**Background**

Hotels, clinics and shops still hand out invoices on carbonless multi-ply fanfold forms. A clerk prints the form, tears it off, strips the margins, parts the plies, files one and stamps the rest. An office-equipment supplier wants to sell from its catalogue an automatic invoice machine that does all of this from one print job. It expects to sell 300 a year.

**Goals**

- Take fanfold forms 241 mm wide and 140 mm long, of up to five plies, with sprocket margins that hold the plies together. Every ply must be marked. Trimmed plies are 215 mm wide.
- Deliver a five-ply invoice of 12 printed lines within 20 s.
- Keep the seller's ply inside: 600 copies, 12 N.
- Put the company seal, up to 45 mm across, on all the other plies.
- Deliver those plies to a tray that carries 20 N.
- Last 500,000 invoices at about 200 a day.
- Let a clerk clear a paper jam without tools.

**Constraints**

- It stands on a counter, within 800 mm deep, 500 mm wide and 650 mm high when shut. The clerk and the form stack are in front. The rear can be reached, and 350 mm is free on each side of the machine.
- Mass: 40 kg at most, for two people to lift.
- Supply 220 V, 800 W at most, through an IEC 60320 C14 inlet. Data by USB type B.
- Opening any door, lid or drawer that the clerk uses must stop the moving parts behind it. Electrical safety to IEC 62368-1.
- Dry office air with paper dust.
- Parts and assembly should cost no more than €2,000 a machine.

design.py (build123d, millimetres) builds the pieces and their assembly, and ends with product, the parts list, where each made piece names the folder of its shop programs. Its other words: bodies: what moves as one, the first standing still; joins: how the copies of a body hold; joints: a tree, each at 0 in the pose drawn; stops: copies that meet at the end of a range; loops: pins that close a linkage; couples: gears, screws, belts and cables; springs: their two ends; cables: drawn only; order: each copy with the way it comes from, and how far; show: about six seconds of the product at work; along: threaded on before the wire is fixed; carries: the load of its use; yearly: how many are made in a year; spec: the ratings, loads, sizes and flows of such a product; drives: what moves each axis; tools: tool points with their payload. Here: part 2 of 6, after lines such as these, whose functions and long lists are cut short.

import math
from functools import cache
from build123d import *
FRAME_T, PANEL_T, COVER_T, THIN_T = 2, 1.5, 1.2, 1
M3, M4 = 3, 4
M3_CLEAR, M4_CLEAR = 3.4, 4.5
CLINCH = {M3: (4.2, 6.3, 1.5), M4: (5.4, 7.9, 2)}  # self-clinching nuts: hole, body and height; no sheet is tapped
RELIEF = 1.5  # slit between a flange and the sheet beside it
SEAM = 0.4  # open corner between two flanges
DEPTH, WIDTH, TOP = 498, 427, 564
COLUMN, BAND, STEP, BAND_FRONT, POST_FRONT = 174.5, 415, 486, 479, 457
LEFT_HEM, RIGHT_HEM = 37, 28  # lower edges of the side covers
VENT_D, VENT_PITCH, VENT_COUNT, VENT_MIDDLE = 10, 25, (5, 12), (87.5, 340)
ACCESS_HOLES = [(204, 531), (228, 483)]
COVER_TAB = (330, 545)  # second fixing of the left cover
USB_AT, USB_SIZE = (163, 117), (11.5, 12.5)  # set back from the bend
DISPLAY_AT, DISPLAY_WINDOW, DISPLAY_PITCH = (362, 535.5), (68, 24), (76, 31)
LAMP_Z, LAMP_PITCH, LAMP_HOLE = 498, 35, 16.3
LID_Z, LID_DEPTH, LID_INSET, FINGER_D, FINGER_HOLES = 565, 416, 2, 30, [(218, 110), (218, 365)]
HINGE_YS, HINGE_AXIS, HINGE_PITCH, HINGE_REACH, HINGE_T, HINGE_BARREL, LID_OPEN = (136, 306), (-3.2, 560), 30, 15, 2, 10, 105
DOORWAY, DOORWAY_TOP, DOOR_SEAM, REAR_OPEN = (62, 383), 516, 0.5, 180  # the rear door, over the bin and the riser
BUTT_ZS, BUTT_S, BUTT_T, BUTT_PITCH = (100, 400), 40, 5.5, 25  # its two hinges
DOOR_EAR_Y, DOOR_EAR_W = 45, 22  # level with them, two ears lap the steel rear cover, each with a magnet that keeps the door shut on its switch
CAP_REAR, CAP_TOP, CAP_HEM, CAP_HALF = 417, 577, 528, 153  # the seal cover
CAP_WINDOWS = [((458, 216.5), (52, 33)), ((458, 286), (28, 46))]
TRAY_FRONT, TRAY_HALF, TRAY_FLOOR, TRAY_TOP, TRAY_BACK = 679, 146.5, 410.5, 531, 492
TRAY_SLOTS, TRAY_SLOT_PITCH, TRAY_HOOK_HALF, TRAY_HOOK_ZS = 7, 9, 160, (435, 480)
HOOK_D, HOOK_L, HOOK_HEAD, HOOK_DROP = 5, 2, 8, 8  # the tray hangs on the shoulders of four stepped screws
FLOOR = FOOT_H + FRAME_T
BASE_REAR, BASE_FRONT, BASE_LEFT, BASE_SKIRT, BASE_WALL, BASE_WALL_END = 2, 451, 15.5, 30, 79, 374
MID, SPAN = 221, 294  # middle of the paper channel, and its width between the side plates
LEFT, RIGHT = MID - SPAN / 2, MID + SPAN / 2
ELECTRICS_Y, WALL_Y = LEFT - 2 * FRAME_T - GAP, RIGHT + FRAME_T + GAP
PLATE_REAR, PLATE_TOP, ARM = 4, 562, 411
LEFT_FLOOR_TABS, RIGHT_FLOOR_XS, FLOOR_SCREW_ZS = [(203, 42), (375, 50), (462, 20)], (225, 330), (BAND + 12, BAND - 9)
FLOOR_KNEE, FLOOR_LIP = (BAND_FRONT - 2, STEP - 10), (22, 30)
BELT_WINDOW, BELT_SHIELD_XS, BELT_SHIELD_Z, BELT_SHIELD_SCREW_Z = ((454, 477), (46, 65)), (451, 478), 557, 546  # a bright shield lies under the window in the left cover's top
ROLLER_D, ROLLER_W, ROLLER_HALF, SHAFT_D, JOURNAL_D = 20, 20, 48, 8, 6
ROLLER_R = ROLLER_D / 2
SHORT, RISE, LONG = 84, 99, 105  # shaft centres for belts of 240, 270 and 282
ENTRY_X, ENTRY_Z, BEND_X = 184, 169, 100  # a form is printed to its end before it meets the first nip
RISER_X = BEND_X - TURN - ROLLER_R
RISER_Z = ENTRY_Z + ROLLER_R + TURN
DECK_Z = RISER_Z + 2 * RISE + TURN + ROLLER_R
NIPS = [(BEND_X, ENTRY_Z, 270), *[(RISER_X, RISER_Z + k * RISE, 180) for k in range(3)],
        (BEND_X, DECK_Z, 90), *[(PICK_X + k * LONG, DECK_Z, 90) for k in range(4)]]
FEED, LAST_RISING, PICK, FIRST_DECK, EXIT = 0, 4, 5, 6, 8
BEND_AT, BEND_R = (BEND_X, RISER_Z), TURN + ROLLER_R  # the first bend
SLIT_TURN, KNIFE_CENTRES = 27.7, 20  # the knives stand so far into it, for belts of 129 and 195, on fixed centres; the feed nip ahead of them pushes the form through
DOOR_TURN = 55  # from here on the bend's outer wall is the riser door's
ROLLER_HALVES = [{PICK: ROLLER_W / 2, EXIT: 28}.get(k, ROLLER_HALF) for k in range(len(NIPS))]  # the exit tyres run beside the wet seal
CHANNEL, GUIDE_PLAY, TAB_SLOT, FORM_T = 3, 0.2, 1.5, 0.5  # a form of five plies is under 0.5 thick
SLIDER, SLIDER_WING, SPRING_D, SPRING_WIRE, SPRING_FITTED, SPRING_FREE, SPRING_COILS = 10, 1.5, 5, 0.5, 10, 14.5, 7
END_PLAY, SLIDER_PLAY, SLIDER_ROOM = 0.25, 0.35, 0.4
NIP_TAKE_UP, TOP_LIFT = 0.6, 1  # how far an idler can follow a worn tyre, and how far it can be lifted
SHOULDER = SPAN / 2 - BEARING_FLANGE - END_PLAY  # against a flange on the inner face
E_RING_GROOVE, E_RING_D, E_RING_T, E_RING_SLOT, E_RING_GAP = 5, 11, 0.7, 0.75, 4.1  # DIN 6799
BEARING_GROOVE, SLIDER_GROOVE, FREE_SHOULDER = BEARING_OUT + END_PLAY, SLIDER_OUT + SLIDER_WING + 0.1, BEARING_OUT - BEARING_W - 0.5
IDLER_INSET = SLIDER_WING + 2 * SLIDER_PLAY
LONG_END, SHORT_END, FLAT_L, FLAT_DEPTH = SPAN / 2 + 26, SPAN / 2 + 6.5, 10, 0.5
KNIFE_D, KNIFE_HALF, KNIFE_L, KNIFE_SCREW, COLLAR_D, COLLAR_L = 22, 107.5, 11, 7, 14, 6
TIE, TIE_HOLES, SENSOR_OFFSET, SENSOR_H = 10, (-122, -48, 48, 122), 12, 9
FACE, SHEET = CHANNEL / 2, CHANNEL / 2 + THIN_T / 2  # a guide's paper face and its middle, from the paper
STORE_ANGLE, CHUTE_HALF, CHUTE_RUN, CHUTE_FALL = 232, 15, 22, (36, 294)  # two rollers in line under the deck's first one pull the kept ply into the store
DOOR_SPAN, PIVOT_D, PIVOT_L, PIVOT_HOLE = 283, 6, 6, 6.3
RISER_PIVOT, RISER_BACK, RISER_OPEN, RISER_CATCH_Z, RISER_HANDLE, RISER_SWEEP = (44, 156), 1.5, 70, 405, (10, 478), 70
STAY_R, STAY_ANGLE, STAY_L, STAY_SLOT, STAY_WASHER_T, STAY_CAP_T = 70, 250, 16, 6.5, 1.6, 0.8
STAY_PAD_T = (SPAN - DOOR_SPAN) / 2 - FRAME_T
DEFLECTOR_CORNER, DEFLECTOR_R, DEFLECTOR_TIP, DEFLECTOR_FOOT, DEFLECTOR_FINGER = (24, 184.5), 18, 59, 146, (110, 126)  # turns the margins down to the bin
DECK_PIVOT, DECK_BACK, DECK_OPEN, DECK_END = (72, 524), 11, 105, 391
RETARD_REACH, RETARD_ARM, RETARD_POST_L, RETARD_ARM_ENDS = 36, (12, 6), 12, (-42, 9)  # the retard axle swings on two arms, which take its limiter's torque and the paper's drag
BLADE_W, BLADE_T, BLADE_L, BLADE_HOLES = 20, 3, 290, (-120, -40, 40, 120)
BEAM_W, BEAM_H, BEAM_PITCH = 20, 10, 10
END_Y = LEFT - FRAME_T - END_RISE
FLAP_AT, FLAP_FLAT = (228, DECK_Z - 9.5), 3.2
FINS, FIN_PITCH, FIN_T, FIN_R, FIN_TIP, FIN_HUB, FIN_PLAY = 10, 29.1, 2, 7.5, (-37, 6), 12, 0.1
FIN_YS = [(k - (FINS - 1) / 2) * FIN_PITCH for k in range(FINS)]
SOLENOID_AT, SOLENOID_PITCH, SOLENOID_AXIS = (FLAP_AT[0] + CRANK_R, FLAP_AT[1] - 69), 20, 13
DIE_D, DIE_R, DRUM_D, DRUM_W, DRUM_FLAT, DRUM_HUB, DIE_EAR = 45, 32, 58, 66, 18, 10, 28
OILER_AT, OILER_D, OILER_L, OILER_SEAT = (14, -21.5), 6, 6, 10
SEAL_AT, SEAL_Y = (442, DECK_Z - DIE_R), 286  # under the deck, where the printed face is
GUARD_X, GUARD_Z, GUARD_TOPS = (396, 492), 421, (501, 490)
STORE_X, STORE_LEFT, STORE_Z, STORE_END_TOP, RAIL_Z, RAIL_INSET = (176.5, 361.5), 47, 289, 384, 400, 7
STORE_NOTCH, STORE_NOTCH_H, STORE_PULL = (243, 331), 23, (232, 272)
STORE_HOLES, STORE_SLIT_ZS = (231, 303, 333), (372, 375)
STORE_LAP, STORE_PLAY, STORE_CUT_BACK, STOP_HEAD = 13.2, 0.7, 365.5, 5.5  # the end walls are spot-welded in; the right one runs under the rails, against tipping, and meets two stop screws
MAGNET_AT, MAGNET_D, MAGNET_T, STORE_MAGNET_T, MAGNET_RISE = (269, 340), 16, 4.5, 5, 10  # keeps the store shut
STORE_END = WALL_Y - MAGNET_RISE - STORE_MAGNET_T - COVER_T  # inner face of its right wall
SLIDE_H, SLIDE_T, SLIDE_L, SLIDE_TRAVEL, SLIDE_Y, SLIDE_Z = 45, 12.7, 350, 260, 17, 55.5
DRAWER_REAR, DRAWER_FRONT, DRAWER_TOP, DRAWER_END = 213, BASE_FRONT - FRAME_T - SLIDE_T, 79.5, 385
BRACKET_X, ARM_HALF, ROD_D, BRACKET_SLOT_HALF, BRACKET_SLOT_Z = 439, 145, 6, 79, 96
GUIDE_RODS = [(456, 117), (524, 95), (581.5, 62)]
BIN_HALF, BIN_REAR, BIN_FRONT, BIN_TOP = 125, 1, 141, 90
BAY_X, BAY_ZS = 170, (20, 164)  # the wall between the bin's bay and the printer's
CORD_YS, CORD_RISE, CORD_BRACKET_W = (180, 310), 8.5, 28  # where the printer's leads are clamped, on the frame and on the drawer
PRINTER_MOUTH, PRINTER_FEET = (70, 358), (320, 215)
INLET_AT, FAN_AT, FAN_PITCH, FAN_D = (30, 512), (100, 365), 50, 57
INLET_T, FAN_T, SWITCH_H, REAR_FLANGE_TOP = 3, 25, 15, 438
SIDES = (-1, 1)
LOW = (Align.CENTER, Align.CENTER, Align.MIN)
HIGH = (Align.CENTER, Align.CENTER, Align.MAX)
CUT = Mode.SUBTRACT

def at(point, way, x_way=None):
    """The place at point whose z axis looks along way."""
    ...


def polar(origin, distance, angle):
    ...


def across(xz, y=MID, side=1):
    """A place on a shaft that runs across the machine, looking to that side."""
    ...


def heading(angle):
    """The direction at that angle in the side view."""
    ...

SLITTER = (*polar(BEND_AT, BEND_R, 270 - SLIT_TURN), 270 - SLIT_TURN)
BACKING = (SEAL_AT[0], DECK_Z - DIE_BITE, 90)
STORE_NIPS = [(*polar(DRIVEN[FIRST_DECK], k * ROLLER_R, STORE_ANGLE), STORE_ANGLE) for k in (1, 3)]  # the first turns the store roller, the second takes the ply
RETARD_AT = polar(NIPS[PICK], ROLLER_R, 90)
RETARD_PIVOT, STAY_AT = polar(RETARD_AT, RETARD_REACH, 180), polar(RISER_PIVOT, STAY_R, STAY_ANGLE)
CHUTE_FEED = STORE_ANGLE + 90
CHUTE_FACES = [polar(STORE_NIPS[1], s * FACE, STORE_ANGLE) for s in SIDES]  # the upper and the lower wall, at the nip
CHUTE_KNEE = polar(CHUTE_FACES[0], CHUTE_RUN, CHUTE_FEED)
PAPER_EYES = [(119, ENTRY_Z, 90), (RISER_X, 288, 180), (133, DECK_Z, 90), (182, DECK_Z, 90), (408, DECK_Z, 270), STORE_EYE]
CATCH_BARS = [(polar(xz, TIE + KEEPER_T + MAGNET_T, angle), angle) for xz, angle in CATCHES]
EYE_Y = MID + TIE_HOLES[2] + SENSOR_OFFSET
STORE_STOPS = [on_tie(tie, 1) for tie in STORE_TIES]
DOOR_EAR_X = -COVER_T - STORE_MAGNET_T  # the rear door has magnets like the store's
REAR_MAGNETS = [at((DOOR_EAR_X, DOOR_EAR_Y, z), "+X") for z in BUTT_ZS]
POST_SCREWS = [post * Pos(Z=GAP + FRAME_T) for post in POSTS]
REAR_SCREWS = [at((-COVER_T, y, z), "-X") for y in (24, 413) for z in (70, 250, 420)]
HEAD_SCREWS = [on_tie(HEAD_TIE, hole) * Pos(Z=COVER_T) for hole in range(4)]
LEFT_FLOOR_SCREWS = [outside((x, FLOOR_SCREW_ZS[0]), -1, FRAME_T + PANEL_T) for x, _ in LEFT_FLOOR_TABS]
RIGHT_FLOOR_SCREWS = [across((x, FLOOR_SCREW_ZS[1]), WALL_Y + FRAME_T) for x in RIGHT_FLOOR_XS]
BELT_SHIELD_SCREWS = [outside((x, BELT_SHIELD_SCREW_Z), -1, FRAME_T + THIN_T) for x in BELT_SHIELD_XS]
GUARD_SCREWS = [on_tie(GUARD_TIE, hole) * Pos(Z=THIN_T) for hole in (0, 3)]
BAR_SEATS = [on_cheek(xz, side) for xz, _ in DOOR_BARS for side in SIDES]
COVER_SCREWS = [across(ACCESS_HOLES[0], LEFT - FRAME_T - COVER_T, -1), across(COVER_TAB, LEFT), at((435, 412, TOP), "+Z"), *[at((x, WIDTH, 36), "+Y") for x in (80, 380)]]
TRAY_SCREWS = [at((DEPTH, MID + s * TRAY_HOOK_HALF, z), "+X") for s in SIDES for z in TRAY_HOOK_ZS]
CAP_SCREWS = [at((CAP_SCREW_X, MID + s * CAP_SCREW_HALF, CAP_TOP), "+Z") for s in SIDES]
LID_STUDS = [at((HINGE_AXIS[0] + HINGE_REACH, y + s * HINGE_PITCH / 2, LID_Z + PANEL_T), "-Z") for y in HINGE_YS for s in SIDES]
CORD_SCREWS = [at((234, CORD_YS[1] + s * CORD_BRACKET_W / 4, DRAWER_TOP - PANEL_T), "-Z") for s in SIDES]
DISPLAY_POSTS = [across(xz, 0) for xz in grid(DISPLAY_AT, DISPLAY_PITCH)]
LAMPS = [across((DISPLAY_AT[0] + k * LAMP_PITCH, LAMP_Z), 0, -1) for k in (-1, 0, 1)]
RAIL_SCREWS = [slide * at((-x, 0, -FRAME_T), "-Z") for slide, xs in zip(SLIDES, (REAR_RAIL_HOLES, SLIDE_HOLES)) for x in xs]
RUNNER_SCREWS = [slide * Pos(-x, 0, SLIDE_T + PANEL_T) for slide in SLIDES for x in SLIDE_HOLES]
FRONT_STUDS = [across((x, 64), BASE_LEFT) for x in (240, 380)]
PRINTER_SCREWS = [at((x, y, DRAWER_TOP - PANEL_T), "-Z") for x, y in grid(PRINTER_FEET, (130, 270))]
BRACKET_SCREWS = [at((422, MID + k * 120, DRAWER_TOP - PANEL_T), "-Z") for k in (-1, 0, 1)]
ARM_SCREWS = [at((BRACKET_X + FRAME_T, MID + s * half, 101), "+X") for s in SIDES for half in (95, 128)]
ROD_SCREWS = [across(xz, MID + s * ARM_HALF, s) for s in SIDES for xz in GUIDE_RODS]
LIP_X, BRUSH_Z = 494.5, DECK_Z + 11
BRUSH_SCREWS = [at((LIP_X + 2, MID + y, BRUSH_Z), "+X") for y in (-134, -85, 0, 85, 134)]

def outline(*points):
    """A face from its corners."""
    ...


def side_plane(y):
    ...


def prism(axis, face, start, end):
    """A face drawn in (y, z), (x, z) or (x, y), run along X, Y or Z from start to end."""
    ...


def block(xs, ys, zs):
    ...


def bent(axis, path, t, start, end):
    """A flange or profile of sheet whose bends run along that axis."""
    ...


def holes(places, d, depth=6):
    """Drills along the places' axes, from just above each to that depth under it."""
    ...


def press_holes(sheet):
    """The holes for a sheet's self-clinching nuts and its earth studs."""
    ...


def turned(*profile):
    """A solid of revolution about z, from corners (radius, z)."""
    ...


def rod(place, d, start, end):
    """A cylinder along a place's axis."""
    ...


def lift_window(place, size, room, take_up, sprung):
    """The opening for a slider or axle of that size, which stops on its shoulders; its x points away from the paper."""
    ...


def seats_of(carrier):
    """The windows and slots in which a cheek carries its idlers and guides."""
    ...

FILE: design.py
def make_right_wall():
    t, bend, y = FRAME_T, 2 * FRAME_T, WALL_Y
    with BuildPart() as wall:
        with BuildSketch(side_plane(y + t)):
            add(outline((COVER_T + bend, FLOOR + bend), (BASE_FRONT - bend, FLOOR + bend), (BASE_FRONT - bend, TOP - COVER_T - bend), (COVER_T + bend, TOP - COVER_T - bend)))
            for middle, size in (((114, 338), (184, 376)), ((334, 476), (204, 112)), ((286, 205), (120, 210)), ((148, 72), (250, 80))):  # pulleys, belts and the cutter motor come out through these
                with Locations(middle):
                    RectangleRounded(*size, 6, mode=CUT)
        extrude(amount=t)
        add(bent("X", [(y, 25), (y, FLOOR), (y + 20, FLOOR)], t, 8, 408))
        add(bent("X", [(y, 550), (y, TOP - COVER_T), (y + 20, TOP - COVER_T)], -t, 300, 444))
        add(bent("Z", [(15, y), (COVER_T, y), (COVER_T, y + 22)], -t, 48, 555))
        add(bent("Z", [(440, y + t), (BASE_FRONT, y + t), (BASE_FRONT, BASE_WALL_END + 0.5)], -t, 20, ARM))
        add(holes(POST_SCREWS + RIGHT_FLOOR_SCREWS, M4_CLEAR), mode=CUT)
        add(press_holes("Right wall"), mode=CUT)
    return wall.part


def make_left_belt_floor():
    t, plate = PANEL_T, LEFT - FRAME_T
    with BuildPart() as floor:
        add(bent("Y", [(COLUMN + 1, BAND), (FLOOR_KNEE[0], BAND), FLOOR_KNEE, polar(FLOOR_KNEE, *FLOOR_LIP)], t, 2 * COVER_T, plate - 2 * t))
        for x, w in LEFT_FLOOR_TABS:
            add(bent("X", [(plate - 10, BAND), (plate, BAND), (plate, FLOOR_SCREW_ZS[0] + 7)], t, x - w / 2, x + w / 2))
        add(block((SOLENOID_AT[0] - 15, SOLENOID_AT[0] + 15), (plate - 25, plate), (BAND, BAND + t)), mode=CUT)  # round the solenoid
        add(holes(LEFT_FLOOR_SCREWS, M4_CLEAR), mode=CUT)
    return floor.part


def make_right_belt_floor():
    """Runs from the column to the right plate's sill."""
    t = THIN_T
    with BuildPart() as floor:
        add(bent("X", [(RIGHT + FRAME_T + 1, BAND + t), (WALL_Y, BAND + t), (WALL_Y, FLOOR_SCREW_ZS[1] - 8)], -t, COLUMN, STORE_X[1] + 1))
        add(press_holes("Right belt floor"), mode=CUT)
    return floor.part


def make_belt_shield():
    plate, (rear, front) = LEFT - FRAME_T, BELT_SHIELD_XS
    with BuildPart() as shield:
        add(bent("X", [(plate, BELT_SHIELD_SCREW_Z - 6), (plate, BELT_SHIELD_Z), (BELT_WINDOW[1][0] - 6, BELT_SHIELD_Z)], THIN_T, rear - 6, front + 6))
        add(holes(BELT_SHIELD_SCREWS, M3_CLEAR), mode=CUT)
    return shield.part


# ---------------------------------------------------------------- skin


def make_left_cover():
    t, bend, edge, knee = COVER_T, 2 * COVER_T, LEFT - FRAME_T, FLOOR_KNEE[1] - 0.5
    with BuildPart() as cover:
        with BuildSketch(side_plane(t)):
            add(outline((bend, LEFT_HEM + bend), (COLUMN - bend, LEFT_HEM + bend), (COLUMN - bend, BAND - RELIEF), (COLUMN - bend - 1, BAND - RELIEF), (COLUMN - bend - 1, BAND),
                        (BAND_FRONT - bend, BAND), (BAND_FRONT - bend, knee), (BAND_FRONT - bend - 1, knee), (BAND_FRONT - bend - 1, knee + RELIEF),
                        (BAND_FRONT, knee + RELIEF), (BAND_FRONT, STEP),
                        (DEPTH - bend, STEP), (DEPTH - bend, TOP - bend), (bend, TOP - bend)))
            with Locations(VENT_MIDDLE), GridLocations(VENT_PITCH, VENT_PITCH, *VENT_COUNT):
                Circle(VENT_D / 2, mode=CUT)
            with Locations(*ACCESS_HOLES):
                Circle(VENT_D / 2, mode=CUT)
            with Locations(USB_AT):
                Rectangle(*USB_SIZE, mode=CUT)
            with Locations(DISPLAY_AT):
                Rectangle(*DISPLAY_WINDOW, mode=CUT)
        extrude(amount=t)
        add(bent("X", [(0, TOP - 10), (0, TOP), (edge - bend, TOP)], -t, bend, DEPTH - bend))
        add(block((0, DEPTH - t - SEAM), (bend + 0.5, edge - bend), (TOP - t, TOP)))
        add(block(*BELT_WINDOW, (TOP - 2, TOP)), mode=CUT)  # window over the exit roller's belt
        for x, z in (ACCESS_HOLES[0], COVER_TAB):  # tabs that lie on the side plate
            add(bent("X", [(60, TOP), (edge, TOP), (edge, z - 9)], -t, x - 10, x + 10))
        add(bent("Z", [(DEPTH - 10, 0), (DEPTH, 0), (DEPTH, edge - 1)], t, STEP, TOP - bend))
        add(block((DEPTH - t, DEPTH), (bend + 0.5, edge - 1), (TOP - 5, TOP)))
        add(bent("Z", [(BAND_FRONT - 10, 0), (BAND_FRONT, 0), (BAND_FRONT, edge - 1)], t, BAND, knee))
        add(bent("Z", [(COLUMN - 3, 0), (COLUMN, 0), (COLUMN, ELECTRICS_Y - SEAM)], t, LEFT_HEM + bend, BAND - RELIEF))
        add(block((COLUMN - t, COLUMN), (bend + 0.5, ELECTRICS_Y - SEAM), (LEFT_HEM, LEFT_HEM + 5)))
        add(bent("Z", [(10, 0), (0, 0), (0, 34)], -t, LEFT_HEM + bend, TOP - bend))
        add(block((-1, 2), (6, 35), (REAR_FLANGE_TOP + 2, INLET_AT[1] + 28)), mode=CUT)  # room for the inlet
        add(bent("X", [(0, LEFT_HEM + 10), (0, LEFT_HEM), (BASE_LEFT - 2, LEFT_HEM)], t, bend, COLUMN - bend))  # keeps fingers from the supply's terminals
        add(holes(LAMPS, LAMP_HOLE) + holes([post * Pos(Z=t) for post in DISPLAY_POSTS], CLINCH[M3][0]), mode=CUT)
        add(holes(REAR_SCREWS + COVER_SCREWS[:1], M4_CLEAR) + press_holes("Left cover"), mode=CUT)
    return cover.part


def make_right_cover():
    t, bend = COVER_T, 2 * COVER_T
    with BuildPart() as cover:
        with BuildSketch(side_plane(WIDTH)):
            add(outline((bend, RIGHT_HEM), (POST_FRONT - bend, RIGHT_HEM), (POST_FRONT - bend, BAND - RELIEF), (POST_FRONT - bend - 1, BAND - RELIEF), (POST_FRONT - bend - 1, BAND),
                        (DEPTH - bend, BAND), (DEPTH - bend, TOP - bend), (bend, TOP - bend)))
        extrude(amount=t)
        add(bent("X", [(WIDTH, TOP - 10), (WIDTH, TOP), (385, TOP)], t, bend, DEPTH - bend))
        add(block((0, DEPTH - t - SEAM), (385, WIDTH - bend - 0.5), (TOP - t, TOP)))
        add(bent("Z", [(DEPTH - 10, WIDTH), (DEPTH, WIDTH), (DEPTH, 396)], -t, BAND, TOP - bend))
        add(block((DEPTH - t, DEPTH), (392, WIDTH - bend - 0.5), (STEP, TOP)))
        add(bent("Z", [(POST_FRONT - 10, WIDTH), (POST_FRONT, WIDTH), (POST_FRONT, 387)], -t, RIGHT_HEM, BAND - RELIEF))
        add(block((POST_FRONT - t, POST_FRONT), (BASE_WALL_END, 412), (16, RIGHT_HEM + 1)))  # toe over the frame's corner
        add(bent("Z", [(10, WIDTH), (0, WIDTH), (0, WALL_Y + 3)], t, RIGHT_HEM, TOP - bend))
        add(holes(REAR_SCREWS + COVER_SCREWS[2:], M4_CLEAR) + press_holes("Right cover"), mode=CUT)
    return cover.part


def make_rear_cover():
    """The frame of the rear door."""
    t, top, (left, right) = COVER_T, PLATE_TOP - 1, (DOORWAY[0] - DOOR_SEAM, DOORWAY[1] + DOOR_SEAM)
    with BuildPart() as cover:
        with BuildSketch(Plane.YZ.offset(-t)):
            add(outline((3, FLOOR, 4), (left, FLOOR, 2), (left, DOORWAY_TOP), (right, DOORWAY_TOP), (right, FLOOR, 2), (WIDTH - 3, FLOOR, 4), (WIDTH - 3, top, 4), (3, top, 4)))
            with Locations(INLET_AT):
                Rectangle(27.5, 47.5, mode=CUT)  # IEC 60320 C14 inlet with switch and fuse
            with Locations(*[(y, HINGE_AXIS[1]) for y in HINGE_YS]):
                Rectangle(46, HINGE_BARREL + 2, mode=CUT)
        extrude(amount=t)
        add(holes(REAR_SCREWS, M4_CLEAR) + holes(HEAD_SCREWS, M3_CLEAR) + press_holes("Rear cover"), mode=CUT)
    return cover.part


def make_rear_door():
    """Shuts the bin, the knives and the riser in, and presses its switch; its free edge is the handle."""
    left, right = DOORWAY[0] + DOOR_SEAM, DOORWAY[1] - DOOR_SEAM
    with BuildPart() as door:
        add(bent("Z", [(0, right), (0, left), (-11, left)], -COVER_T, FLOOR + 1, DOORWAY_TOP - 2 * DOOR_SEAM))
        root, knee = left + 3 * COVER_T, left + COVER_T
        for z, magnet in zip(BUTT_ZS, REAR_MAGNETS):  # the magnets' ears are slit out of the handle, and joggled at 45 degrees
            low, high = z - DOOR_EAR_W / 2, z + DOOR_EAR_W / 2
            add(block((-12, 0), (left, root), (low - RELIEF, high + RELIEF)), mode=CUT)
            add(bent("Z", [(0, root), (0, knee), (DOOR_EAR_X, knee + DOOR_EAR_X), (DOOR_EAR_X, DOOR_EAR_Y)], -COVER_T, low, high))
            add(rod(magnet, DOOR_EAR_W, -COVER_T, 0))
        add(press_holes("Rear door"), mode=CUT)
    return door.part


def make_lid():
    with BuildPart() as lid:
        with BuildSketch(Plane.XY.offset(LID_Z)):
            add(outline((0, LID_INSET, 3), (LID_DEPTH, LID_INSET, 10), (LID_DEPTH, WIDTH - LID_INSET, 10), (0, WIDTH - LID_INSET, 3)))
            with Locations(*FINGER_HOLES):
                Circle(FINGER_D / 2, mode=CUT)
        extrude(amount=PANEL_T)
        add(holes([stud * Pos(Z=PANEL_T) for stud in LID_STUDS], M3) + press_holes("Lid"), mode=CUT)
    return lid.part


def make_seal_cover():
    t, bend, hem = COVER_T, 2 * COVER_T, TOP + SEAM
    left, right = MID - CAP_HALF, MID + CAP_HALF
    with BuildPart() as cover:
        add(bent("X", [(left, hem), (left, CAP_TOP), (right, CAP_TOP), (right, hem)], -t, CAP_REAR + bend, DEPTH - bend))
        add(bent("Y", [(CAP_REAR, hem), (CAP_REAR, CAP_TOP), (DEPTH, CAP_TOP), (DEPTH, hem)], -t, left + bend, right - bend))
        add(prism("X", outline((left, CAP_TOP - bend - 0.5), (left, hem), (LEFT - 2.7, hem), (LEFT - 2.7, CAP_HEM), (right, CAP_HEM), (right, CAP_TOP - bend - 0.5)), DEPTH - t, DEPTH))
        with BuildSketch(Plane.XY.offset(CAP_TOP)):
            for middle, size in CAP_WINDOWS:
                with Locations(middle):
                    RectangleRounded(*size, 1)
        extrude(amount=-t, mode=CUT)
        add(holes(CAP_SCREWS, M4_CLEAR), mode=CUT)
    return cover.part


def make_tray():
    t, bend = PANEL_T, 2 * PANEL_T
    rear, front, foot = DEPTH + bend, TRAY_FRONT - bend, TRAY_FLOOR + bend
    with BuildPart() as tray:
        add(bent("X", [(MID - TRAY_HALF, foot + 5), (MID - TRAY_HALF, TRAY_FLOOR), (MID + TRAY_HALF, TRAY_FLOOR), (MID + TRAY_HALF, foot + 5)], t, rear, front))
        add(bent("Y", [(DEPTH, TRAY_BACK), (DEPTH, TRAY_FLOOR), (rear + 10, TRAY_FLOOR)], t, MID - TRAY_HALF + bend, MID + TRAY_HALF - bend))
        add(prism("Z", outline((654, MID - 50, 2), (front + 1, MID - 50), (front + 1, MID + 50), (654, MID + 50, 2)), TRAY_FLOOR, foot), mode=CUT)  # finger room
        for s in SIDES:
            wall = MID + s * TRAY_HALF
            add(prism("Y", outline((rear, foot), (front, foot), (front, TRAY_TOP), (582, TRAY_TOP, 20), (rear, TRAY_BACK + 2)), wall, wall - s * t))
            add(bent("Z", [(rear + 5, wall - s * t), (DEPTH, wall - s * t), (DEPTH, wall + s * 25)], -s * t, foot + 1, TRAY_BACK - 3))  # ear
            add(bent("Z", [(front - 5, wall), (TRAY_FRONT, wall), (TRAY_FRONT, wall - s * 6)], -s * t, foot + 1, TRAY_TOP))
            add(prism("X", outline((wall - s * 3, TRAY_FLOOR), (MID + s * 50, TRAY_FLOOR, 2), (MID + s * 83, TRAY_TOP, 5), (wall - s * 3, TRAY_TOP)), TRAY_FRONT - t, TRAY_FRONT))  # paper stop
        with BuildSketch(Plane.YZ.offset(TRAY_FRONT)):
            with Locations(*[(MID + s * (TRAY_HALF - 8 - k * TRAY_SLOT_PITCH), 457) for s in SIDES for k in range(TRAY_SLOTS)]):
                Rectangle(3.6, 76)
        extrude(amount=-t, mode=CUT)
        with BuildSketch(Plane.YZ.offset(DEPTH)):  # keyholes
            with Locations(*[(screw.position.Y, screw.position.Z) for screw in TRAY_SCREWS]):
                with Locations((0, -HOOK_DROP / 2)):
                    SlotOverall(HOOK_DROP + HOOK_D, HOOK_D + 0.5, rotation=90)
                with Locations((0, -HOOK_DROP)):
                    Circle(HOOK_HEAD / 2 + 1)
        extrude(amount=t, mode=CUT)
    return tray.part


# ---------------------------------------------------------------- store, bin, drawer, rod guide


def make_store_box():
    t, bend, (rear, front), top, right = THIN_T, 2 * THIN_T, STORE_X, RAIL_Z + TIE / 2 + THIN_T, STORE_END + STORE_LAP
    with BuildPart() as box:
        add(bent("Y", [(rear + 8, top), (rear, top), (rear, STORE_Z), (front, STORE_Z), (front, top), (front - 8, top)], t, STORE_LEFT + 2 * COVER_T, right))
        add(block((rear, front), (STORE_CUT_BACK, right), (top - bend - 0.5, top)), mode=CUT)  # the flanges end short of the right plate
        add(holes([Pos(stop.position.X, stop.position.Y, STORE_Z + t) for stop in STORE_STOPS], 6, t), mode=CUT)  # for the key to the stop screws
        add(block((front - 23, front), STORE_NOTCH, (STORE_Z, STORE_Z + STORE_NOTCH_H)), mode=CUT)  # finger room over the printer's buttons
        add(bent("Y", [(front - 30, STORE_Z), (front - 20, STORE_Z), (front - 20, STORE_Z + STORE_NOTCH_H - 5)], t, STORE_NOTCH[0] + RELIEF, STORE_NOTCH[1] - RELIEF))
        add(block((front - t, front), (STORE_LEFT, STORE_LEFT + 6), STORE_SLIT_ZS), mode=CUT)
    return box.part


STORE_INSIDE = (STORE_X[0] + THIN_T, STORE_X[1] - THIN_T)


def store_end(y, top):
    """An end wall, with flanges toward +y that are spot-welded to the box's floor and to both long walls."""
    t, bend, (rear, front), floor = COVER_T, 2 * COVER_T, STORE_INSIDE, STORE_Z + THIN_T
    with BuildPart() as end:
        add(bent("Z", [(rear, y + STORE_LAP), (rear, y), (front, y), (front, y + STORE_LAP)], t, floor + bend, top))
        add(bent("X", [(y, floor + 10), (y, floor), (y + STORE_LAP, floor)], t, rear + bend, front - bend))
    return end.part


def make_store_left_end():
    t, y, top, (rear, front), (low, high) = COVER_T, STORE_LEFT, STORE_END_TOP, STORE_INSIDE, STORE_SLIT_ZS
    wall = store_end(y, low)
    with BuildPart() as end:
        add([wall, block((rear + 5, front - 5), (y, y + t), (low, high)), block(STORE_INSIDE, (y, y + t), (high, top))])  # a relief slit lies over each flange
        add(block((STORE_PULL[0] - RELIEF, STORE_PULL[1] + RELIEF), (y, y + t), (top - 11, top)), mode=CUT)
        add(bent("X", [(y + t, top - 15), (y + t, top - 8), (y - 11, top - 8)], t, *STORE_PULL))
        add(holes([across((x, STORE_Z + 8), y, -1) for x in STORE_HOLES], M3_CLEAR), mode=CUT)
    return end.part


def make_store_right_end():
    return store_end(STORE_END, RAIL_Z - TIE / 2 - STORE_PLAY)


def make_waste_bin():
    """Takes the trimmed margins, and draws out through the rear door; it goes in either way round."""
    t, bend = THIN_T, 2 * THIN_T
    with BuildPart() as box:
        add(bent("X", [(MID - BIN_HALF, BIN_TOP), (MID - BIN_HALF, FLOOR), (MID + BIN_HALF, FLOOR), (MID + BIN_HALF, BIN_TOP)], t, BIN_REAR + bend, BIN_FRONT - bend))
        add(bent("Y", [(BIN_REAR, BIN_TOP), (BIN_REAR, FLOOR), (BIN_FRONT, FLOOR), (BIN_FRONT, BIN_TOP)], t, MID - BIN_HALF + bend, MID + BIN_HALF - bend))
        with BuildSketch(Plane.YZ):
            with Locations((MID, BIN_TOP - 22)):
                SlotOverall(70, 20)
        extrude(amount=BIN_FRONT, mode=CUT)
    return box.part


def make_drawer():
    t, bend, top, left = PANEL_T, 2 * PANEL_T, DRAWER_TOP, BASE_LEFT + PANEL_T
    with BuildPart() as drawer:
        add(bent("Y", [(DRAWER_REAR, 40), (DRAWER_REAR, top), (DRAWER_FRONT, top), (DRAWER_FRONT, 40)], -t, left + bend, DRAWER_END - bend))
        add(bent("X", [(left, 52), (left, top), (DRAWER_END, top), (DRAWER_END, 52)], -t, DRAWER_REAR + bend, 398))
        add(holes(RUNNER_SCREWS + PRINTER_SCREWS + BRACKET_SCREWS + CORD_SCREWS, M4_CLEAR, 2) + holes([stud * Pos(Z=bend) for stud in FRONT_STUDS], M3_CLEAR), mode=CUT)
        add(press_holes("Drawer"), mode=CUT)
        with BuildSketch(Plane.XY.offset(top)), Locations(PRINTER_FEET):  # air under the printer
            RectangleRounded(100, 230, 10)
        extrude(amount=-t, mode=CUT)
    return drawer.part


def make_drawer_front():
    t, top = PANEL_T, DRAWER_TOP
    with BuildPart() as front:
        add(prism("Y", outline((DRAWER_REAR, 50), (401, 50, 2), (401, 67, 2), (427, 67, 2), (431, 38), (DRAWER_FRONT, 38), (DRAWER_FRONT, top), (393, top),
                               (393, 107, 5), (298, 107), (298, 97), (265, 97), (265, top), (DRAWER_REAR, top)), BASE_LEFT, BASE_LEFT + t))
        add(bent("X", [(BASE_LEFT + t, 55), (BASE_LEFT + t, 47), (0, 47), (-3.5, 62)], -t, 290, 362))  # pull lip
        add(holes([stud * Pos(Z=t) for stud in FRONT_STUDS], M3) + holes([across((415, 72.5), BASE_LEFT, -1)], M3_CLEAR), mode=CUT)
    return front.part


def make_cord_bracket():
    """Reaches over the slide, and grips the printer's leads above their trough."""
    z, y = DRAWER_TOP, CORD_YS[1]
    with BuildPart() as bracket:
        add(bent("Y", [(242, z), (223, z), (205, z + CORD_RISE), (179, z + CORD_RISE)], -PANEL_T, y - CORD_BRACKET_W / 2, y + CORD_BRACKET_W / 2))
        add(press_holes("Cord bracket"), mode=CUT)
    return bracket.part


def make_slide_bracket():
    """Its top flange covers the slide, and keeps the printer's leads out of it."""
    x = DRAWER_REAR - SLIDE_T
    with BuildPart() as bracket:
        add(bent("Y", [(178, FLOOR), (x, FLOOR), (x, BASE_WALL + 2), (x + 11, BASE_WALL + 2)], FRAME_T, BASE_LEFT + 4.5, BASE_WALL_END))
        add(holes(RAIL_SCREWS[:3], M4_CLEAR) + press_holes("Slide bracket"), mode=CUT)
    return bracket.part


def make_guide_bracket():
    with BuildPart() as bracket:
        add(bent("Y", [(414, DRAWER_TOP), (BRACKET_X, DRAWER_TOP), (BRACKET_X, 112)], FRAME_T, MID - ARM_HALF, MID + ARM_HALF))
        with BuildSketch(Plane.YZ.offset(BRACKET_X)):
            with Locations(*[(MID + s * BRACKET_SLOT_HALF, BRACKET_SLOT_Z) for s in SIDES]):  # beside the arms' feet
                SlotOverall(16, 4, rotation=90)
        extrude(amount=-FRAME_T, mode=CUT)
        add(press_holes("Guide bracket"), mode=CUT)
    return bracket.part


def guide_arm(side):
    t, y, root = FRAME_T, MID + side * ARM_HALF, BRACKET_X + 2 * FRAME_T
    tip = GUIDE_RODS[-1]
    with BuildPart() as arm:
        add(prism("Y", outline((root, 86), (root, 129, 2), (448, 129, 5), (535, 101, 10), (tip[0] + 8, tip[1] + 1.5, 4), (tip[0] + 0.5, tip[1] - 7.5, 4), (540, 81, 10)), y, y - side * t))
        add(bent("Z", [(root + 5, y), (BRACKET_X, y), (BRACKET_X, y - side * 63)], side * t, 87, 112))
        add(holes(ROD_SCREWS + ARM_SCREWS + [across((491, 109), y, side)], M3_CLEAR), mode=CUT)
    return arm.part


def make_left_arm():
    return guide_arm(-1)


def make_right_arm():
    return guide_arm(1)


# ---------------------------------------------------------------- paper guides

ENTRY_TABS = [(-15, 6), (10.5, 5)]  # place along the mouth, and length
RISER_TABS = [RISER_Z + (k + 0.5) * RISE + s * 25 for k in range(2) for s in SIDES]
OUTER_R = BEND_R + FACE
OUTER_REACH, SLIT_REACH, DOOR_REACH = (OUTER_R * math.tan(math.radians(turn / 2)) for turn in (RISER_SWEEP, SLIT_TURN, 90 - DOOR_TURN))  # from the start or end of an outer bend to its corner
SLIT_CORNER, DOOR_CORNER, HIGH_CORNER = (BEND_X - SLIT_REACH, ENTRY_Z - FACE), (RISER_X - FACE, RISER_Z - DOOR_REACH), (RISER_X - FACE, RISER_Z + 2 * RISE + OUTER_REACH)
SLIT_RUN, DOOR_LEAD, DOOR_LEAD_SIDES = 13, 23, 12  # straight walls after the knives and before the door's bend; the second is shorter beside the form

CHUTE_MOUTHS = [polar(face, -CHUTE_HALF, CHUTE_FEED) for face in CHUTE_FACES]
CHUTE_APRON = (32, CHUTE_FEED + 18)
RAMP_START, RAMP_L, RAMP_ANGLE = (NIPS[EXIT][0] + 3.5, DECK_Z - FACE), 17.5, -38  # the deck falls away behind the last nip, so that a ply's tail drops into the tray


def tab_on(start, along, angle, side, length):
    """A tab of a wall whose paper face runs from start at that angle; the sheet lies to its left (1) or right (-1)."""
    return *polar(polar(start, along, angle), side * THIN_T / 2, angle + 90), angle, length


# Tabs that stand in the slots of the side plates, or of a door's cheeks: x, z, angle and length
GUIDE_TABS = {
    "entry": [(ENTRY_X + x, ENTRY_Z + s * SHEET, 0, length) for s in SIDES for x, length in ENTRY_TABS],
    "inner": [(BEND_X + 10, ENTRY_Z + SHEET, 0, 5), *[(RISER_X + SHEET, z, 90, 10) for z in RISER_TABS], (120, DECK_Z - SHEET, 0, 10), (185, DECK_Z - SHEET, 0, 6)],
    "slitter": [(BEND_X + 16, ENTRY_Z - SHEET, 0, 10), tab_on(SLIT_CORNER, SLIT_REACH + SLIT_RUN - 3, 180 - SLIT_TURN, 1, 5)],
    "riser door": [tab_on(DOOR_CORNER, DOOR_REACH + 5, -DOOR_TURN, -1, 6), *[(RISER_X - SHEET, z, 90, 10) for z in (*RISER_TABS[:3], RISER_CATCH_Z + 15)]],
    "deflector": [tab_on(DEFLECTOR_CORNER, DEFLECTOR_R + 3.5, 0, 1, 5), tab_on(DEFLECTOR_CORNER, DEFLECTOR_R + 13, 270, -1, 10)],
    "deck door": [(x, DECK_Z + SHEET, 0, 10) for x in (120, 235, 355)],
    "lower": [(x, DECK_Z - SHEET, 0, 10) for x in (290, 355, 462)],
    "exit": [(x, DECK_Z + SHEET, 0, 10) for x in (420, 462)],
    "chute": [tab_on(CHUTE_MOUTHS[0], 4.5, CHUTE_FEED, 1, 5), tab_on(CHUTE_KNEE, 28, CHUTE_FALL[1], 1, 10)],
    "apron": [tab_on(CHUTE_MOUTHS[1], -8, CHUTE_APRON[1], -1, 6), tab_on(CHUTE_FACES[1], 11, CHUTE_FEED, -1, 5)],
    "bay": [(BAY_X - THIN_T / 2, z, 90, 10) for z in (32, 110, 150)],
}
TAB_CARRIERS = {"riser door": "riser door", "deflector": "riser door", "deck door": "deck door"}


def opening(spot, y, along, wide):
    """A window through a guide at a spot (x, z, angle of the paper's normal), y from the middle."""
    return Solid.make_box(wide, along, 14, Plane((-wide / 2, -along / 2, -7))).moved(at((spot[0], MID + y, spot[1]), heading(spot[2]), "+Y"))


def roller_openings(nips):
    return [opening(NIPS[k], s * ROLLER_HALVES[k], 16, ROLLER_W + 6) for k in nips for s in SIDES]


def eye_openings(eyes):
    """A sensor looks through both walls, so that only paper sends its light back."""
    return [opening(PAPER_EYES[k], EYE_Y - MID, 7, 14) for k in eyes]


def guide(path, t, tabs, openings, span=SPAN):
    half, tip = span / 2 - GUIDE_PLAY, span / 2 + FRAME_T
    with BuildPart() as sheet:
        add(bent("Y", path, t, MID - half, MID + half))
        for x, z, angle, length in tabs:  # their tips are chamfered, to find the slots
            edge = [(-tip, length / 2 - 1), (1 - tip, length / 2), (tip - 1, length / 2), (tip, length / 2 - 1)]
            add(prism("Z", outline(*edge, *[(u, -v) for u, v in edge[::-1]]), -THIN_T / 2, THIN_T / 2).moved(at((x, MID, z), heading(angle + 90), "+Y")))
        if openings:
            add(openings, mode=CUT)
    return sheet.part


def make_entry_guide():
    """The upper lip of the mouth; the lower one is the same piece turned over."""
    z = ENTRY_Z + FACE
    return guide([(ENTRY_X - 18, z), (ENTRY_X + 14.5, z), polar((ENTRY_X + 14.5, z), 6, 20)], THIN_T, GUIDE_TABS["entry"][2:], [])


def riser_openings():
    """Slots that show a jammed sheet, and the ways for the door's magnets, beside the paper."""
    slots = [opening((RISER_X, RISER_Z + (k + 0.5) * RISE, 180), y, 60, 24) for k in range(2) for y in (-85, -18, 18, 85)]
    return slots + [opening((RISER_X, RISER_CATCH_Z, 180), TIE_HOLES[hole], MAGNET_D + 4, MAGNET_D + 4) for hole in (0, 3)]


def pick_opening():
    return opening(NIPS[PICK], 0, 16, 2 * ROLLER_W + 6)


def knife_openings(ahead, behind, inner, outer):
    """Windows from ahead of the knives to behind them, between two distances from the middle."""
    spot = (*polar(SLITTER, (behind - ahead) / 2, SLITTER[2] - 90), SLITTER[2])
    return [opening(spot, s * (inner + outer) / 2, ahead + behind, outer - inner) for s in SIDES]


def make_inner_guide():
    x, low, high, r, lead = RISER_X + FACE, ENTRY_Z + FACE, DECK_Z - FACE, BEND_R - FACE - THIN_T, BEND_X + 15
    knives = knife_openings(9, 19, KNIFE_HALF - 4.5, DEFLECTOR_FINGER[1] + 1.5)  # the deflector's fingers stand in them too
    eye = opening((lead + 6, ENTRY_Z, 90), EYE_Y - MID, 16, 14)  # takes the lip away over the first sensor
    return guide([polar((lead, low), 9, 20), (lead, low), (x, low, r), (x, high, r), (189, high)], -THIN_T, GUIDE_TABS["inner"],
                 roller_openings(range(PICK)) + eye_openings([1, 2, 3]) + knives + [eye, pick_opening()] + riser_openings())


def make_slitter_guide():
    """The outer wall from the cutter to just past the knives; the margins drop through its two notches."""
    lead = (BEND_X + 27, ENTRY_Z - FACE)
    path = [polar(lead, 9, -20), lead, (*SLIT_CORNER, OUTER_R), polar(SLIT_CORNER, SLIT_REACH + SLIT_RUN, 180 - SLIT_TURN)]
    return guide(path, THIN_T, GUIDE_TABS["slitter"], roller_openings([FEED]) + eye_openings([0]) + knife_openings(10, SLIT_RUN + 1, KNIFE_HALF - 12.5, KNIFE_HALF + 22))


def make_outer_guide():
    """The riser door's wall, which opens the path from the knives upward; it laps outside the guide before it, and inside the one after it."""
    lead = polar(DOOR_CORNER, DOOR_REACH + DOOR_LEAD, -DOOR_TURN)
    path = [lead, (*DOOR_CORNER, OUTER_R), (*HIGH_CORNER, OUTER_R), polar(HIGH_CORNER, OUTER_REACH + 5, 90 - RISER_SWEEP)]
    corners = [opening((*lead, 270 - DOOR_TURN), s * SPAN / 2, 2 * (DOOR_LEAD - DOOR_LEAD_SIDES), SPAN - 2 * DEFLECTOR_FINGER[0] + 2) for s in SIDES]  # room for the margins and their deflector
    return guide(path, THIN_T, GUIDE_TABS["riser door"], roller_openings(range(1, LAST_RISING)) + eye_openings([1]) + riser_openings() + corners, DOOR_SPAN)


def make_margin_deflector():
    """Rides in the riser door. Two fingers reach over the margins as they leave the knives."""
    (x, z), (inner, outer) = DEFLECTOR_CORNER, DEFLECTOR_FINGER
    root, tip, zs = x + DEFLECTOR_R, DEFLECTOR_TIP, (z - 1, z + 2)
    gaps = [block((root + 2, tip), (MID - inner, MID + inner), zs), *[block((root + 7, tip), (MID + s * outer, MID + s * SPAN / 2), zs) for s in SIDES]]
    return guide([(x, DEFLECTOR_FOOT), (x, z, DEFLECTOR_R), (tip, z)], THIN_T, GUIDE_TABS["deflector"], gaps, DOOR_SPAN)


def make_upper_deck_guide():
    """The deck door's wall."""
    lead = (BEND_X - 12, DECK_Z + FACE)
    fins = [opening((FLAP_AT[0] - 21, DECK_Z, 90), y, 38, FIN_T + 4) for y in FIN_YS]
    return guide([polar(lead, 10, 160), lead, (DECK_END, lead[1])], THIN_T, GUIDE_TABS["deck door"],
                 roller_openings([LAST_RISING, FIRST_DECK, FIRST_DECK + 1]) + eye_openings([2, 3]) + [pick_opening()] + fins, DOOR_SPAN)


def make_lower_deck_guide():
    z, lead, lane = DECK_Z - FACE, FLAP_AT[0] + 19, (SEAL_AT[0] - 15, RAMP_START[0] + 2)
    wet = opening((sum(lane) / 2, DECK_Z, 90), SEAL_Y - MID, lane[1] - lane[0], DIE_D + 7)  # the die comes up here, and nothing touches its wet print
    ramp = [opening((*polar(RAMP_START, along, RAMP_ANGLE), RAMP_ANGLE + 90), y, length, wide) for along, length, y, wide in
            [(3, 14, SEAL_Y - MID, DIE_D + 7), *[(3, 14, s * ROLLER_HALVES[EXIT], ROLLER_W + 6) for s in SIDES], *[(12, 3, s * 113, 24) for s in SIDES]]]
    return guide([polar((lead, z), 10, 200), (lead, z), RAMP_START, polar(RAMP_START, RAMP_L, RAMP_ANGLE)], -THIN_T, GUIDE_TABS["lower"],
                 roller_openings(range(FIRST_DECK, EXIT + 1)) + eye_openings([4]) + [wet] + ramp)


def make_exit_guide():
    lead = (DECK_END + 11, DECK_Z + FACE)
    backing = opening(BACKING, SEAL_Y - MID, 16, 3 * ROLLER_W + 6)
    spout = opening((SEAL_AT[0] + OILER_AT[0] - 1, DECK_Z, 90), SEAL_Y - MID, 14, 14)  # an oil can's spout reaches the oiler through the hole in the seal cover's pane
    return guide([polar(lead, 8, 160), lead, (LIP_X, lead[1]), (LIP_X, BRUSH_Z + 5)], THIN_T, GUIDE_TABS["exit"],
                 roller_openings([EXIT]) + eye_openings([4]) + [backing, spout] + holes(BRUSH_SCREWS, M3_CLEAR))


def store_openings():
    return [opening(STORE_NIPS[1], s * ROLLER_HALF, 16, ROLLER_W + 6) for s in SIDES]


def make_store_chute():
    """The kept ply runs along its underside."""
    path = [polar(CHUTE_MOUTHS[0], -9, CHUTE_FEED - 20), CHUTE_MOUTHS[0], (*CHUTE_KNEE, 3), polar(CHUTE_KNEE, *CHUTE_FALL)]
    return guide(path, THIN_T, GUIDE_TABS["chute"], store_openings() + eye_openings([5]))


def make_store_apron():
    """Takes the kept ply from under the raised fins into the store rollers' nip."""
    start = polar(CHUTE_MOUTHS[1], -CHUTE_APRON[0], CHUTE_APRON[1])
    corners = [opening((*start, CHUTE_APRON[1] + 90), s * SPAN / 2, 30, 18) for s in SIDES]  # room for the stop post's nut
    return guide([start, CHUTE_MOUTHS[1], polar(CHUTE_FACES[1], 14, CHUTE_FEED)], -THIN_T, GUIDE_TABS["apron"], store_openings() + corners)


def make_bay_wall():
    """Keeps a hand in the printer's bay from the knives; its foot is the bin's stop."""
    keyways = holes([at((BAY_X, screw.position.Y, SLIDE_Z), "+X") for screw in RAIL_SCREWS[:3]], 10)
    return guide([(BIN_FRONT + 1, BAY_ZS[0]), (BAY_X, BAY_ZS[0]), (BAY_X, BAY_ZS[1])], THIN_T, GUIDE_TABS["bay"], keyways)


def make_seal_guard():
    """Shuts the drum in from below; it comes off to change the die."""
    (rear, front), half = GUARD_X, SPAN / 2 - 0.5
    with BuildPart() as guard:
        add(bent("Y", [(rear, GUARD_TOPS[0]), (rear, GUARD_Z), (front, GUARD_Z), (front, GUARD_TOPS[1])], THIN_T, MID - half, MID + half))
        add(holes(GUARD_SCREWS, M3_CLEAR), mode=CUT)
    return guard.part


def door_cheek(carrier, corners, pressed, d, more=()):
    """The left cheek of a jam door, with a hole of d for one pressed fastener; the right one is the same piece."""
    with BuildPart() as cheek:
        with BuildSketch(side_plane(MID - DOOR_SPAN / 2)):
            add(outline(*corners))
            add([*seats_of(carrier), *more], mode=CUT)
            with Locations(pressed):
                Circle(d / 2, mode=CUT)
        extrude(amount=FRAME_T)
        add(holes(BAR_SEATS[::2], M4_CLEAR), mode=CUT)
    return cheek.part


def make_riser_cheek():
    """Its front edge follows the first bend down to the pivot, and its tail carries the stay."""
    (x, z), edge, top, lap = RISER_PIVOT, RISER_X + 0.8, RISER_HANDLE[1] + 8, DEFLECTOR_CORNER[0] - 6
    r = BEND_X - edge
    reach = DOOR_REACH * r / OUTER_R
    nose = polar((edge, RISER_Z - reach), reach + 13, -DOOR_TURN)
    tail = [(*polar(polar(STAY_AT, 8, STAY_ANGLE), s * 8, STAY_ANGLE + 90), 7) for s in SIDES]
    corners = [(RISER_BACK, RISER_Z - 14, 5), (lap, z + 20, 10), (lap, z - 14, 10), *tail, (x + 1, z - 12, 10), (nose[0], z - 6, 6), (*nose, 2),
               (edge, RISER_Z - reach, r), (edge, top - 38), (lap, top, 5), (RISER_BACK, top, 5)]
    return door_cheek("riser door", corners, STAY_AT, CLINCH[M4][0])


def make_deck_cheek():
    """The retard axle swings clear of its window's sides, and draws out through it once its springs are off and its arms are loose."""
    (x, z), edge, (bar_x, bar_z) = DECK_PIVOT, DECK_Z - 0.8, CATCH_BARS[1][0]
    back = z + DECK_BACK
    corners = [(x - 8, back, 5), (x - 8, z - 7, 5), (x + 12, edge + 4), (x + 16, edge), (DECK_END - 3, edge, 2), (bar_x - 7, bar_z - 7, 3), (bar_x + 7, bar_z - 7, 3),
               (bar_x + 7, bar_z + 7, 3), (bar_x - 12, bar_z + 7, 5), (DECK_END - 10, back, 5)]
    return door_cheek("deck door", corners, RETARD_PIVOT, CLINCH[M3][0], [lift_window((RETARD_AT, 90), SHAFT_D, 1, NIP_TAKE_UP, True)])


# ---------------------------------------------------------------- rollers

LEAD_IN, BEARING_JOURNAL = 0.5, JOURNAL_D - 0.01  # the bearings slide on
DRUM_SCREW = SEAL_Y - MID + (DRUM_W + DRUM_HUB) / 2  # along the seal shaft
DOOR_END, ROD_L = DOOR_SPAN / 2 + 3.5, RIGHT - END_Y
# Shafts: shoulder, the two ends, journal, and flats (from, to, height over the axis)
END_FLAT = (LONG_END - FLAT_L, LONG_END, JOURNAL_D / 2 - FLAT_DEPTH)
FAR_FLAT = (-LONG_END, FLAT_L - LONG_END, END_FLAT[2])
KNIFE_FLATS = [(z - FLAT_L / 2, z + FLAT_L / 2, SHAFT_D / 2 - FLAT_DEPTH) for z in (-KNIFE_HALF - KNIFE_SCREW, KNIFE_HALF + KNIFE_SCREW)]
SHAFTS = {
    "drive": (FREE_SHOULDER, (LONG_END, LONG_END), BEARING_JOURNAL, [END_FLAT, FAR_FLAT]),
    "end": (FREE_SHOULDER, (SHORT_END, LONG_END), BEARING_JOURNAL, [END_FLAT]),
    "upper knife": (FREE_SHOULDER, (LONG_END, LONG_END), BEARING_JOURNAL, [END_FLAT, *KNIFE_FLATS[::-1], FAR_FLAT]),
    "lower knife": (FREE_SHOULDER, (SHORT_END, SHORT_END), BEARING_JOURNAL, []),
    "separator": (SHOULDER + FRAME_T / 2, (SHORT_END + FRAME_T / 2, LONG_END + FRAME_T / 2), BEARING_JOURNAL, [(END_FLAT[0] + FRAME_T / 2, END_FLAT[1] + FRAME_T / 2, END_FLAT[2])]),
    "seal": (SHOULDER, (LONG_END, LONG_END), BEARING_JOURNAL, [END_FLAT, FAR_FLAT, (DRUM_SCREW - 5, DRUM_SCREW + 5, SHAFT_D / 2 - FLAT_DEPTH)]),
    "idler": (FREE_SHOULDER, (SHORT_END, SHORT_END), JOURNAL_D, []),
    "door": (DOOR_SPAN / 2 - IDLER_INSET, (DOOR_END, DOOR_END), JOURNAL_D, []),
    "diverter": (SHOULDER, (SHORT_END, LONG_END), JOURNAL_D - 0.02, [END_FLAT, (-SPAN / 2, SPAN / 2, FLAP_FLAT)]),
    "rod": (ROD_L / 2 - END_PLAY, (ROD_L / 2 + FRAME_T,) * 2, JOURNAL_D - 0.03, []),
}
GROOVES = {**dict.fromkeys(("drive", "end", "upper knife", "lower knife"), BEARING_GROOVE), "idler": SLIDER_GROOVE}  # where the E-rings' grooves begin


def shaft(kind):
    """Ground 8 bar with a turned journal at each end; all flats look along +x."""
    shoulder, (near, far), journal, flats = SHAFTS[kind]
    r, j, c = SHAFT_D / 2, journal / 2, LEAD_IN
    with BuildPart() as bar:
        add(turned((0, -near), (j - c, -near), (j, c - near), (j, -shoulder), (r - 0.3, -shoulder), (r, 0.3 - shoulder),
                   (r, shoulder - 0.3), (r - 0.3, shoulder), (j, shoulder), (j, far - c), (j - c, far), (0, far)))
        for start, end, height in flats:
            add(block((height, r + 1), (-r, r), (start, end)), mode=CUT)
        if kind in GROOVES:
            near, far = GROOVES[kind], GROOVES[kind] + E_RING_SLOT
            add([turned((E_RING_GROOVE / 2, s * near), (r, s * near), (r, s * far), (E_RING_GROOVE / 2, s * far)) for s in SIDES], mode=CUT)
    return bar.part


def make_drive_shaft():
    return shaft("drive")


def make_end_shaft():
    return shaft("end")


def make_upper_knife_shaft():
    return shaft("upper knife")


def make_lower_knife_shaft():
    return shaft("lower knife")


def make_separator_shaft():
    """Longer by the right plate, beyond which its bearing stands."""
    return shaft("separator")


def make_seal_shaft():
    return shaft("seal")


def make_idler_shaft():
    return shaft("idler")


def make_door_shaft():
    return shaft("door")


def make_diverter_shaft():
    return shaft("diverter")


def make_cutter_rod():
    return shaft("rod")


RETARD_ARM_HALF = DOOR_SPAN / 2 + FRAME_T - RETARD_POST_L + END_PLAY + RETARD_ARM[1] / 2
RETARD_FLATS = [(s * RETARD_ARM_HALF - FLAT_L / 2, s * RETARD_ARM_HALF + FLAT_L / 2, SHAFT_D / 2 - FLAT_DEPTH) for s in SIDES]
RETARD_ARM_BORES, RETARD_ARM_SCREW = [(0, SHAFT_D + 0.02), (-RETARD_REACH, CLINCH[M3][0] + 0.1)], at((RETARD_ARM_ENDS[1], 0, 0), "+X")


def make_retard_axle():
    """The arms' set screws bear on its two flats."""
    with BuildPart() as axle:
        Cylinder(SHAFT_D / 2, 2 * DOOR_END)
        chamfer(axle.edges().filter_by(GeomType.CIRCLE), LEAD_IN)
        for start, end, height in RETARD_FLATS:
            add(block((height, SHAFT_D), (-SHAFT_D, SHAFT_D), (start, end)), mode=CUT)
    return axle.part


def make_retard_arm():
    """About the axle, with its pivot at -x."""
    w, t = RETARD_ARM
    with BuildPart() as arm:
        add(block(RETARD_ARM_ENDS, (-w / 2, w / 2), (-t / 2, t / 2)))
        for x, d in RETARD_ARM_BORES:
            with Locations((x, 0, t / 2)):
                Hole(d / 2)
        add(holes([RETARD_ARM_SCREW], M3, RETARD_ARM_ENDS[1]), mode=CUT)
    return arm.part


TYRE_BORE = SHAFT_D - 0.5  # stretched on


def make_tyre():
    with BuildPart() as tyre:
        Cylinder(ROLLER_R, ROLLER_W)
        Hole(TYRE_BORE / 2)
    return tyre.part


SLIDER_L, SLIDER_PIP = 4, 2.4


def make_slider():
    """Bearing block of an idler shaft; its wing lies on the cheek at z = 0, and the spring stands on the pip at +x."""
    with BuildPart() as slider:
        Box(SLIDER, SLIDER + 5, SLIDER_WING, align=HIGH)
        with BuildSketch():
            Rectangle(SLIDER, SLIDER)
        extrude(amount=SLIDER_L, taper=1)
        chamfer(slider.edges().group_by(Axis.Z)[-1], 0.8)
        with BuildSketch(), Locations((SLIDER / 2, 0)):
            Rectangle(SLIDER_PIP, SLIDER_PIP)
        extrude(amount=SLIDER_PIP, taper=1)
        Hole(JOURNAL_D / 2 + 0.1)
    return slider.part


# Coil springs: outside, wire, fitted length, free length and working coils
NIP_SPRING, RETURN_SPRING = (SPRING_D, SPRING_WIRE, SPRING_FITTED, SPRING_FREE, SPRING_COILS), (12.4, 0.6, 14, 22, 5)
STORE_SPRING, KNIFE_SPRING = (SPRING_D, 0.6, SPRING_FITTED, 14, SPRING_COILS), (10.4, 0.9, 10, 14, 4)  # 8.6 N and 7.6 N
STAY_SPRING = (9, 1.1, STAY_L - STAY_PAD_T - FRAME_T - STAY_WASHER_T, 14, 3)  # 51 N


def coil_spring(d, wire, fitted, *_):
    with BuildPart() as spring:
        Cylinder(d / 2, fitted, align=LOW)
        Hole(d / 2 - wire)
    return spring.part


def make_nip_spring():
    return coil_spring(*NIP_SPRING)


def make_return_spring():
    return coil_spring(*RETURN_SPRING)


def make_store_spring():
    return coil_spring(*STORE_SPRING)


def make_knife_spring():
    return coil_spring(*KNIFE_SPRING)


def make_stay_spring():
    return coil_spring(*STAY_SPRING)


KNIFE_BORE, KNIFE_HUB = SHAFT_D + 0.03, 16
KNIFE_RIM = [(KNIFE_D / 2, 0), (KNIFE_D / 2, 0.4), (KNIFE_HUB / 2, 3)]


def make_slitter_knife():
    """Ring knife; its flat shearing face lies on z = 0. The upper ones are screwed fast; the lower ones slide, and springs press them on the upper."""
    with BuildPart() as knife:
        add(turned((KNIFE_BORE / 2, 0), *KNIFE_RIM, (KNIFE_HUB / 2, KNIFE_L - LEAD_IN), (KNIFE_HUB / 2 - LEAD_IN, KNIFE_L), (KNIFE_BORE / 2 + LEAD_IN, KNIFE_L), (KNIFE_BORE / 2, KNIFE_L - LEAD_IN)))
        add(holes([at((KNIFE_HUB / 2, 0, KNIFE_SCREW), "+X")], M3, KNIFE_HUB / 2), mode=CUT)
    return knife.part


TIE_THREAD, TIE_DRILLED = 10, 14


def tapped_holes(places, d, thread, drilled):
    """Blind threads with the tap drill's run-on and point."""
    r = (d - {M3: 0.5, M4: 0.7}[d]) / 2
    return [turned((0, 1), (d / 2, 1), (d / 2, -thread), (r, -thread), (r, -drilled), (0, -drilled - 0.6 * r)).moved(place) for place in places]


TIE_ENDS, DOOR_BAR_ENDS = ([at((0, 0, s * span / 2), (0, 0, s)) for s in SIDES] for span in (SPAN, DOOR_SPAN))
TIE_SEATS = [at((TIE / 2, 0, z), "+X") for z in TIE_HOLES]


def cross_bar(span, ends, seats):
    with BuildPart() as bar:
        Box(TIE, TIE, span)
        add(tapped_holes(ends, M4, TIE_THREAD, TIE_DRILLED) + holes(seats, M3, TIE + 1), mode=CUT)
    return bar.part


def make_tie_bar():
    return cross_bar(SPAN, TIE_ENDS, TIE_SEATS)


def make_door_bar():
    return cross_bar(DOOR_SPAN, DOOR_BAR_ENDS, TIE_SEATS[::3])


GUIDE_ROD_L, ROD_THREAD, ROD_DRILLED = 2 * (ARM_HALF - FRAME_T), 6, 9


def make_guide_rod():
    with BuildPart() as bar:
        Cylinder(ROD_D / 2, GUIDE_ROD_L)
        add(tapped_holes([at((0, 0, s * GUIDE_ROD_L / 2), (0, 0, s)) for s in SIDES], M3, ROD_THREAD, ROD_DRILLED), mode=CUT)
    return bar.part


# ---------------------------------------------------------------- cross cutter

BEAM_ENDS = [end * Pos(X=s * BEAM_PITCH / 2) for end in TIE_ENDS for s in SIDES]
BEAM_SEATS = [at((0, BEAM_H / 2, z), "+Y") for z in BLADE_HOLES]
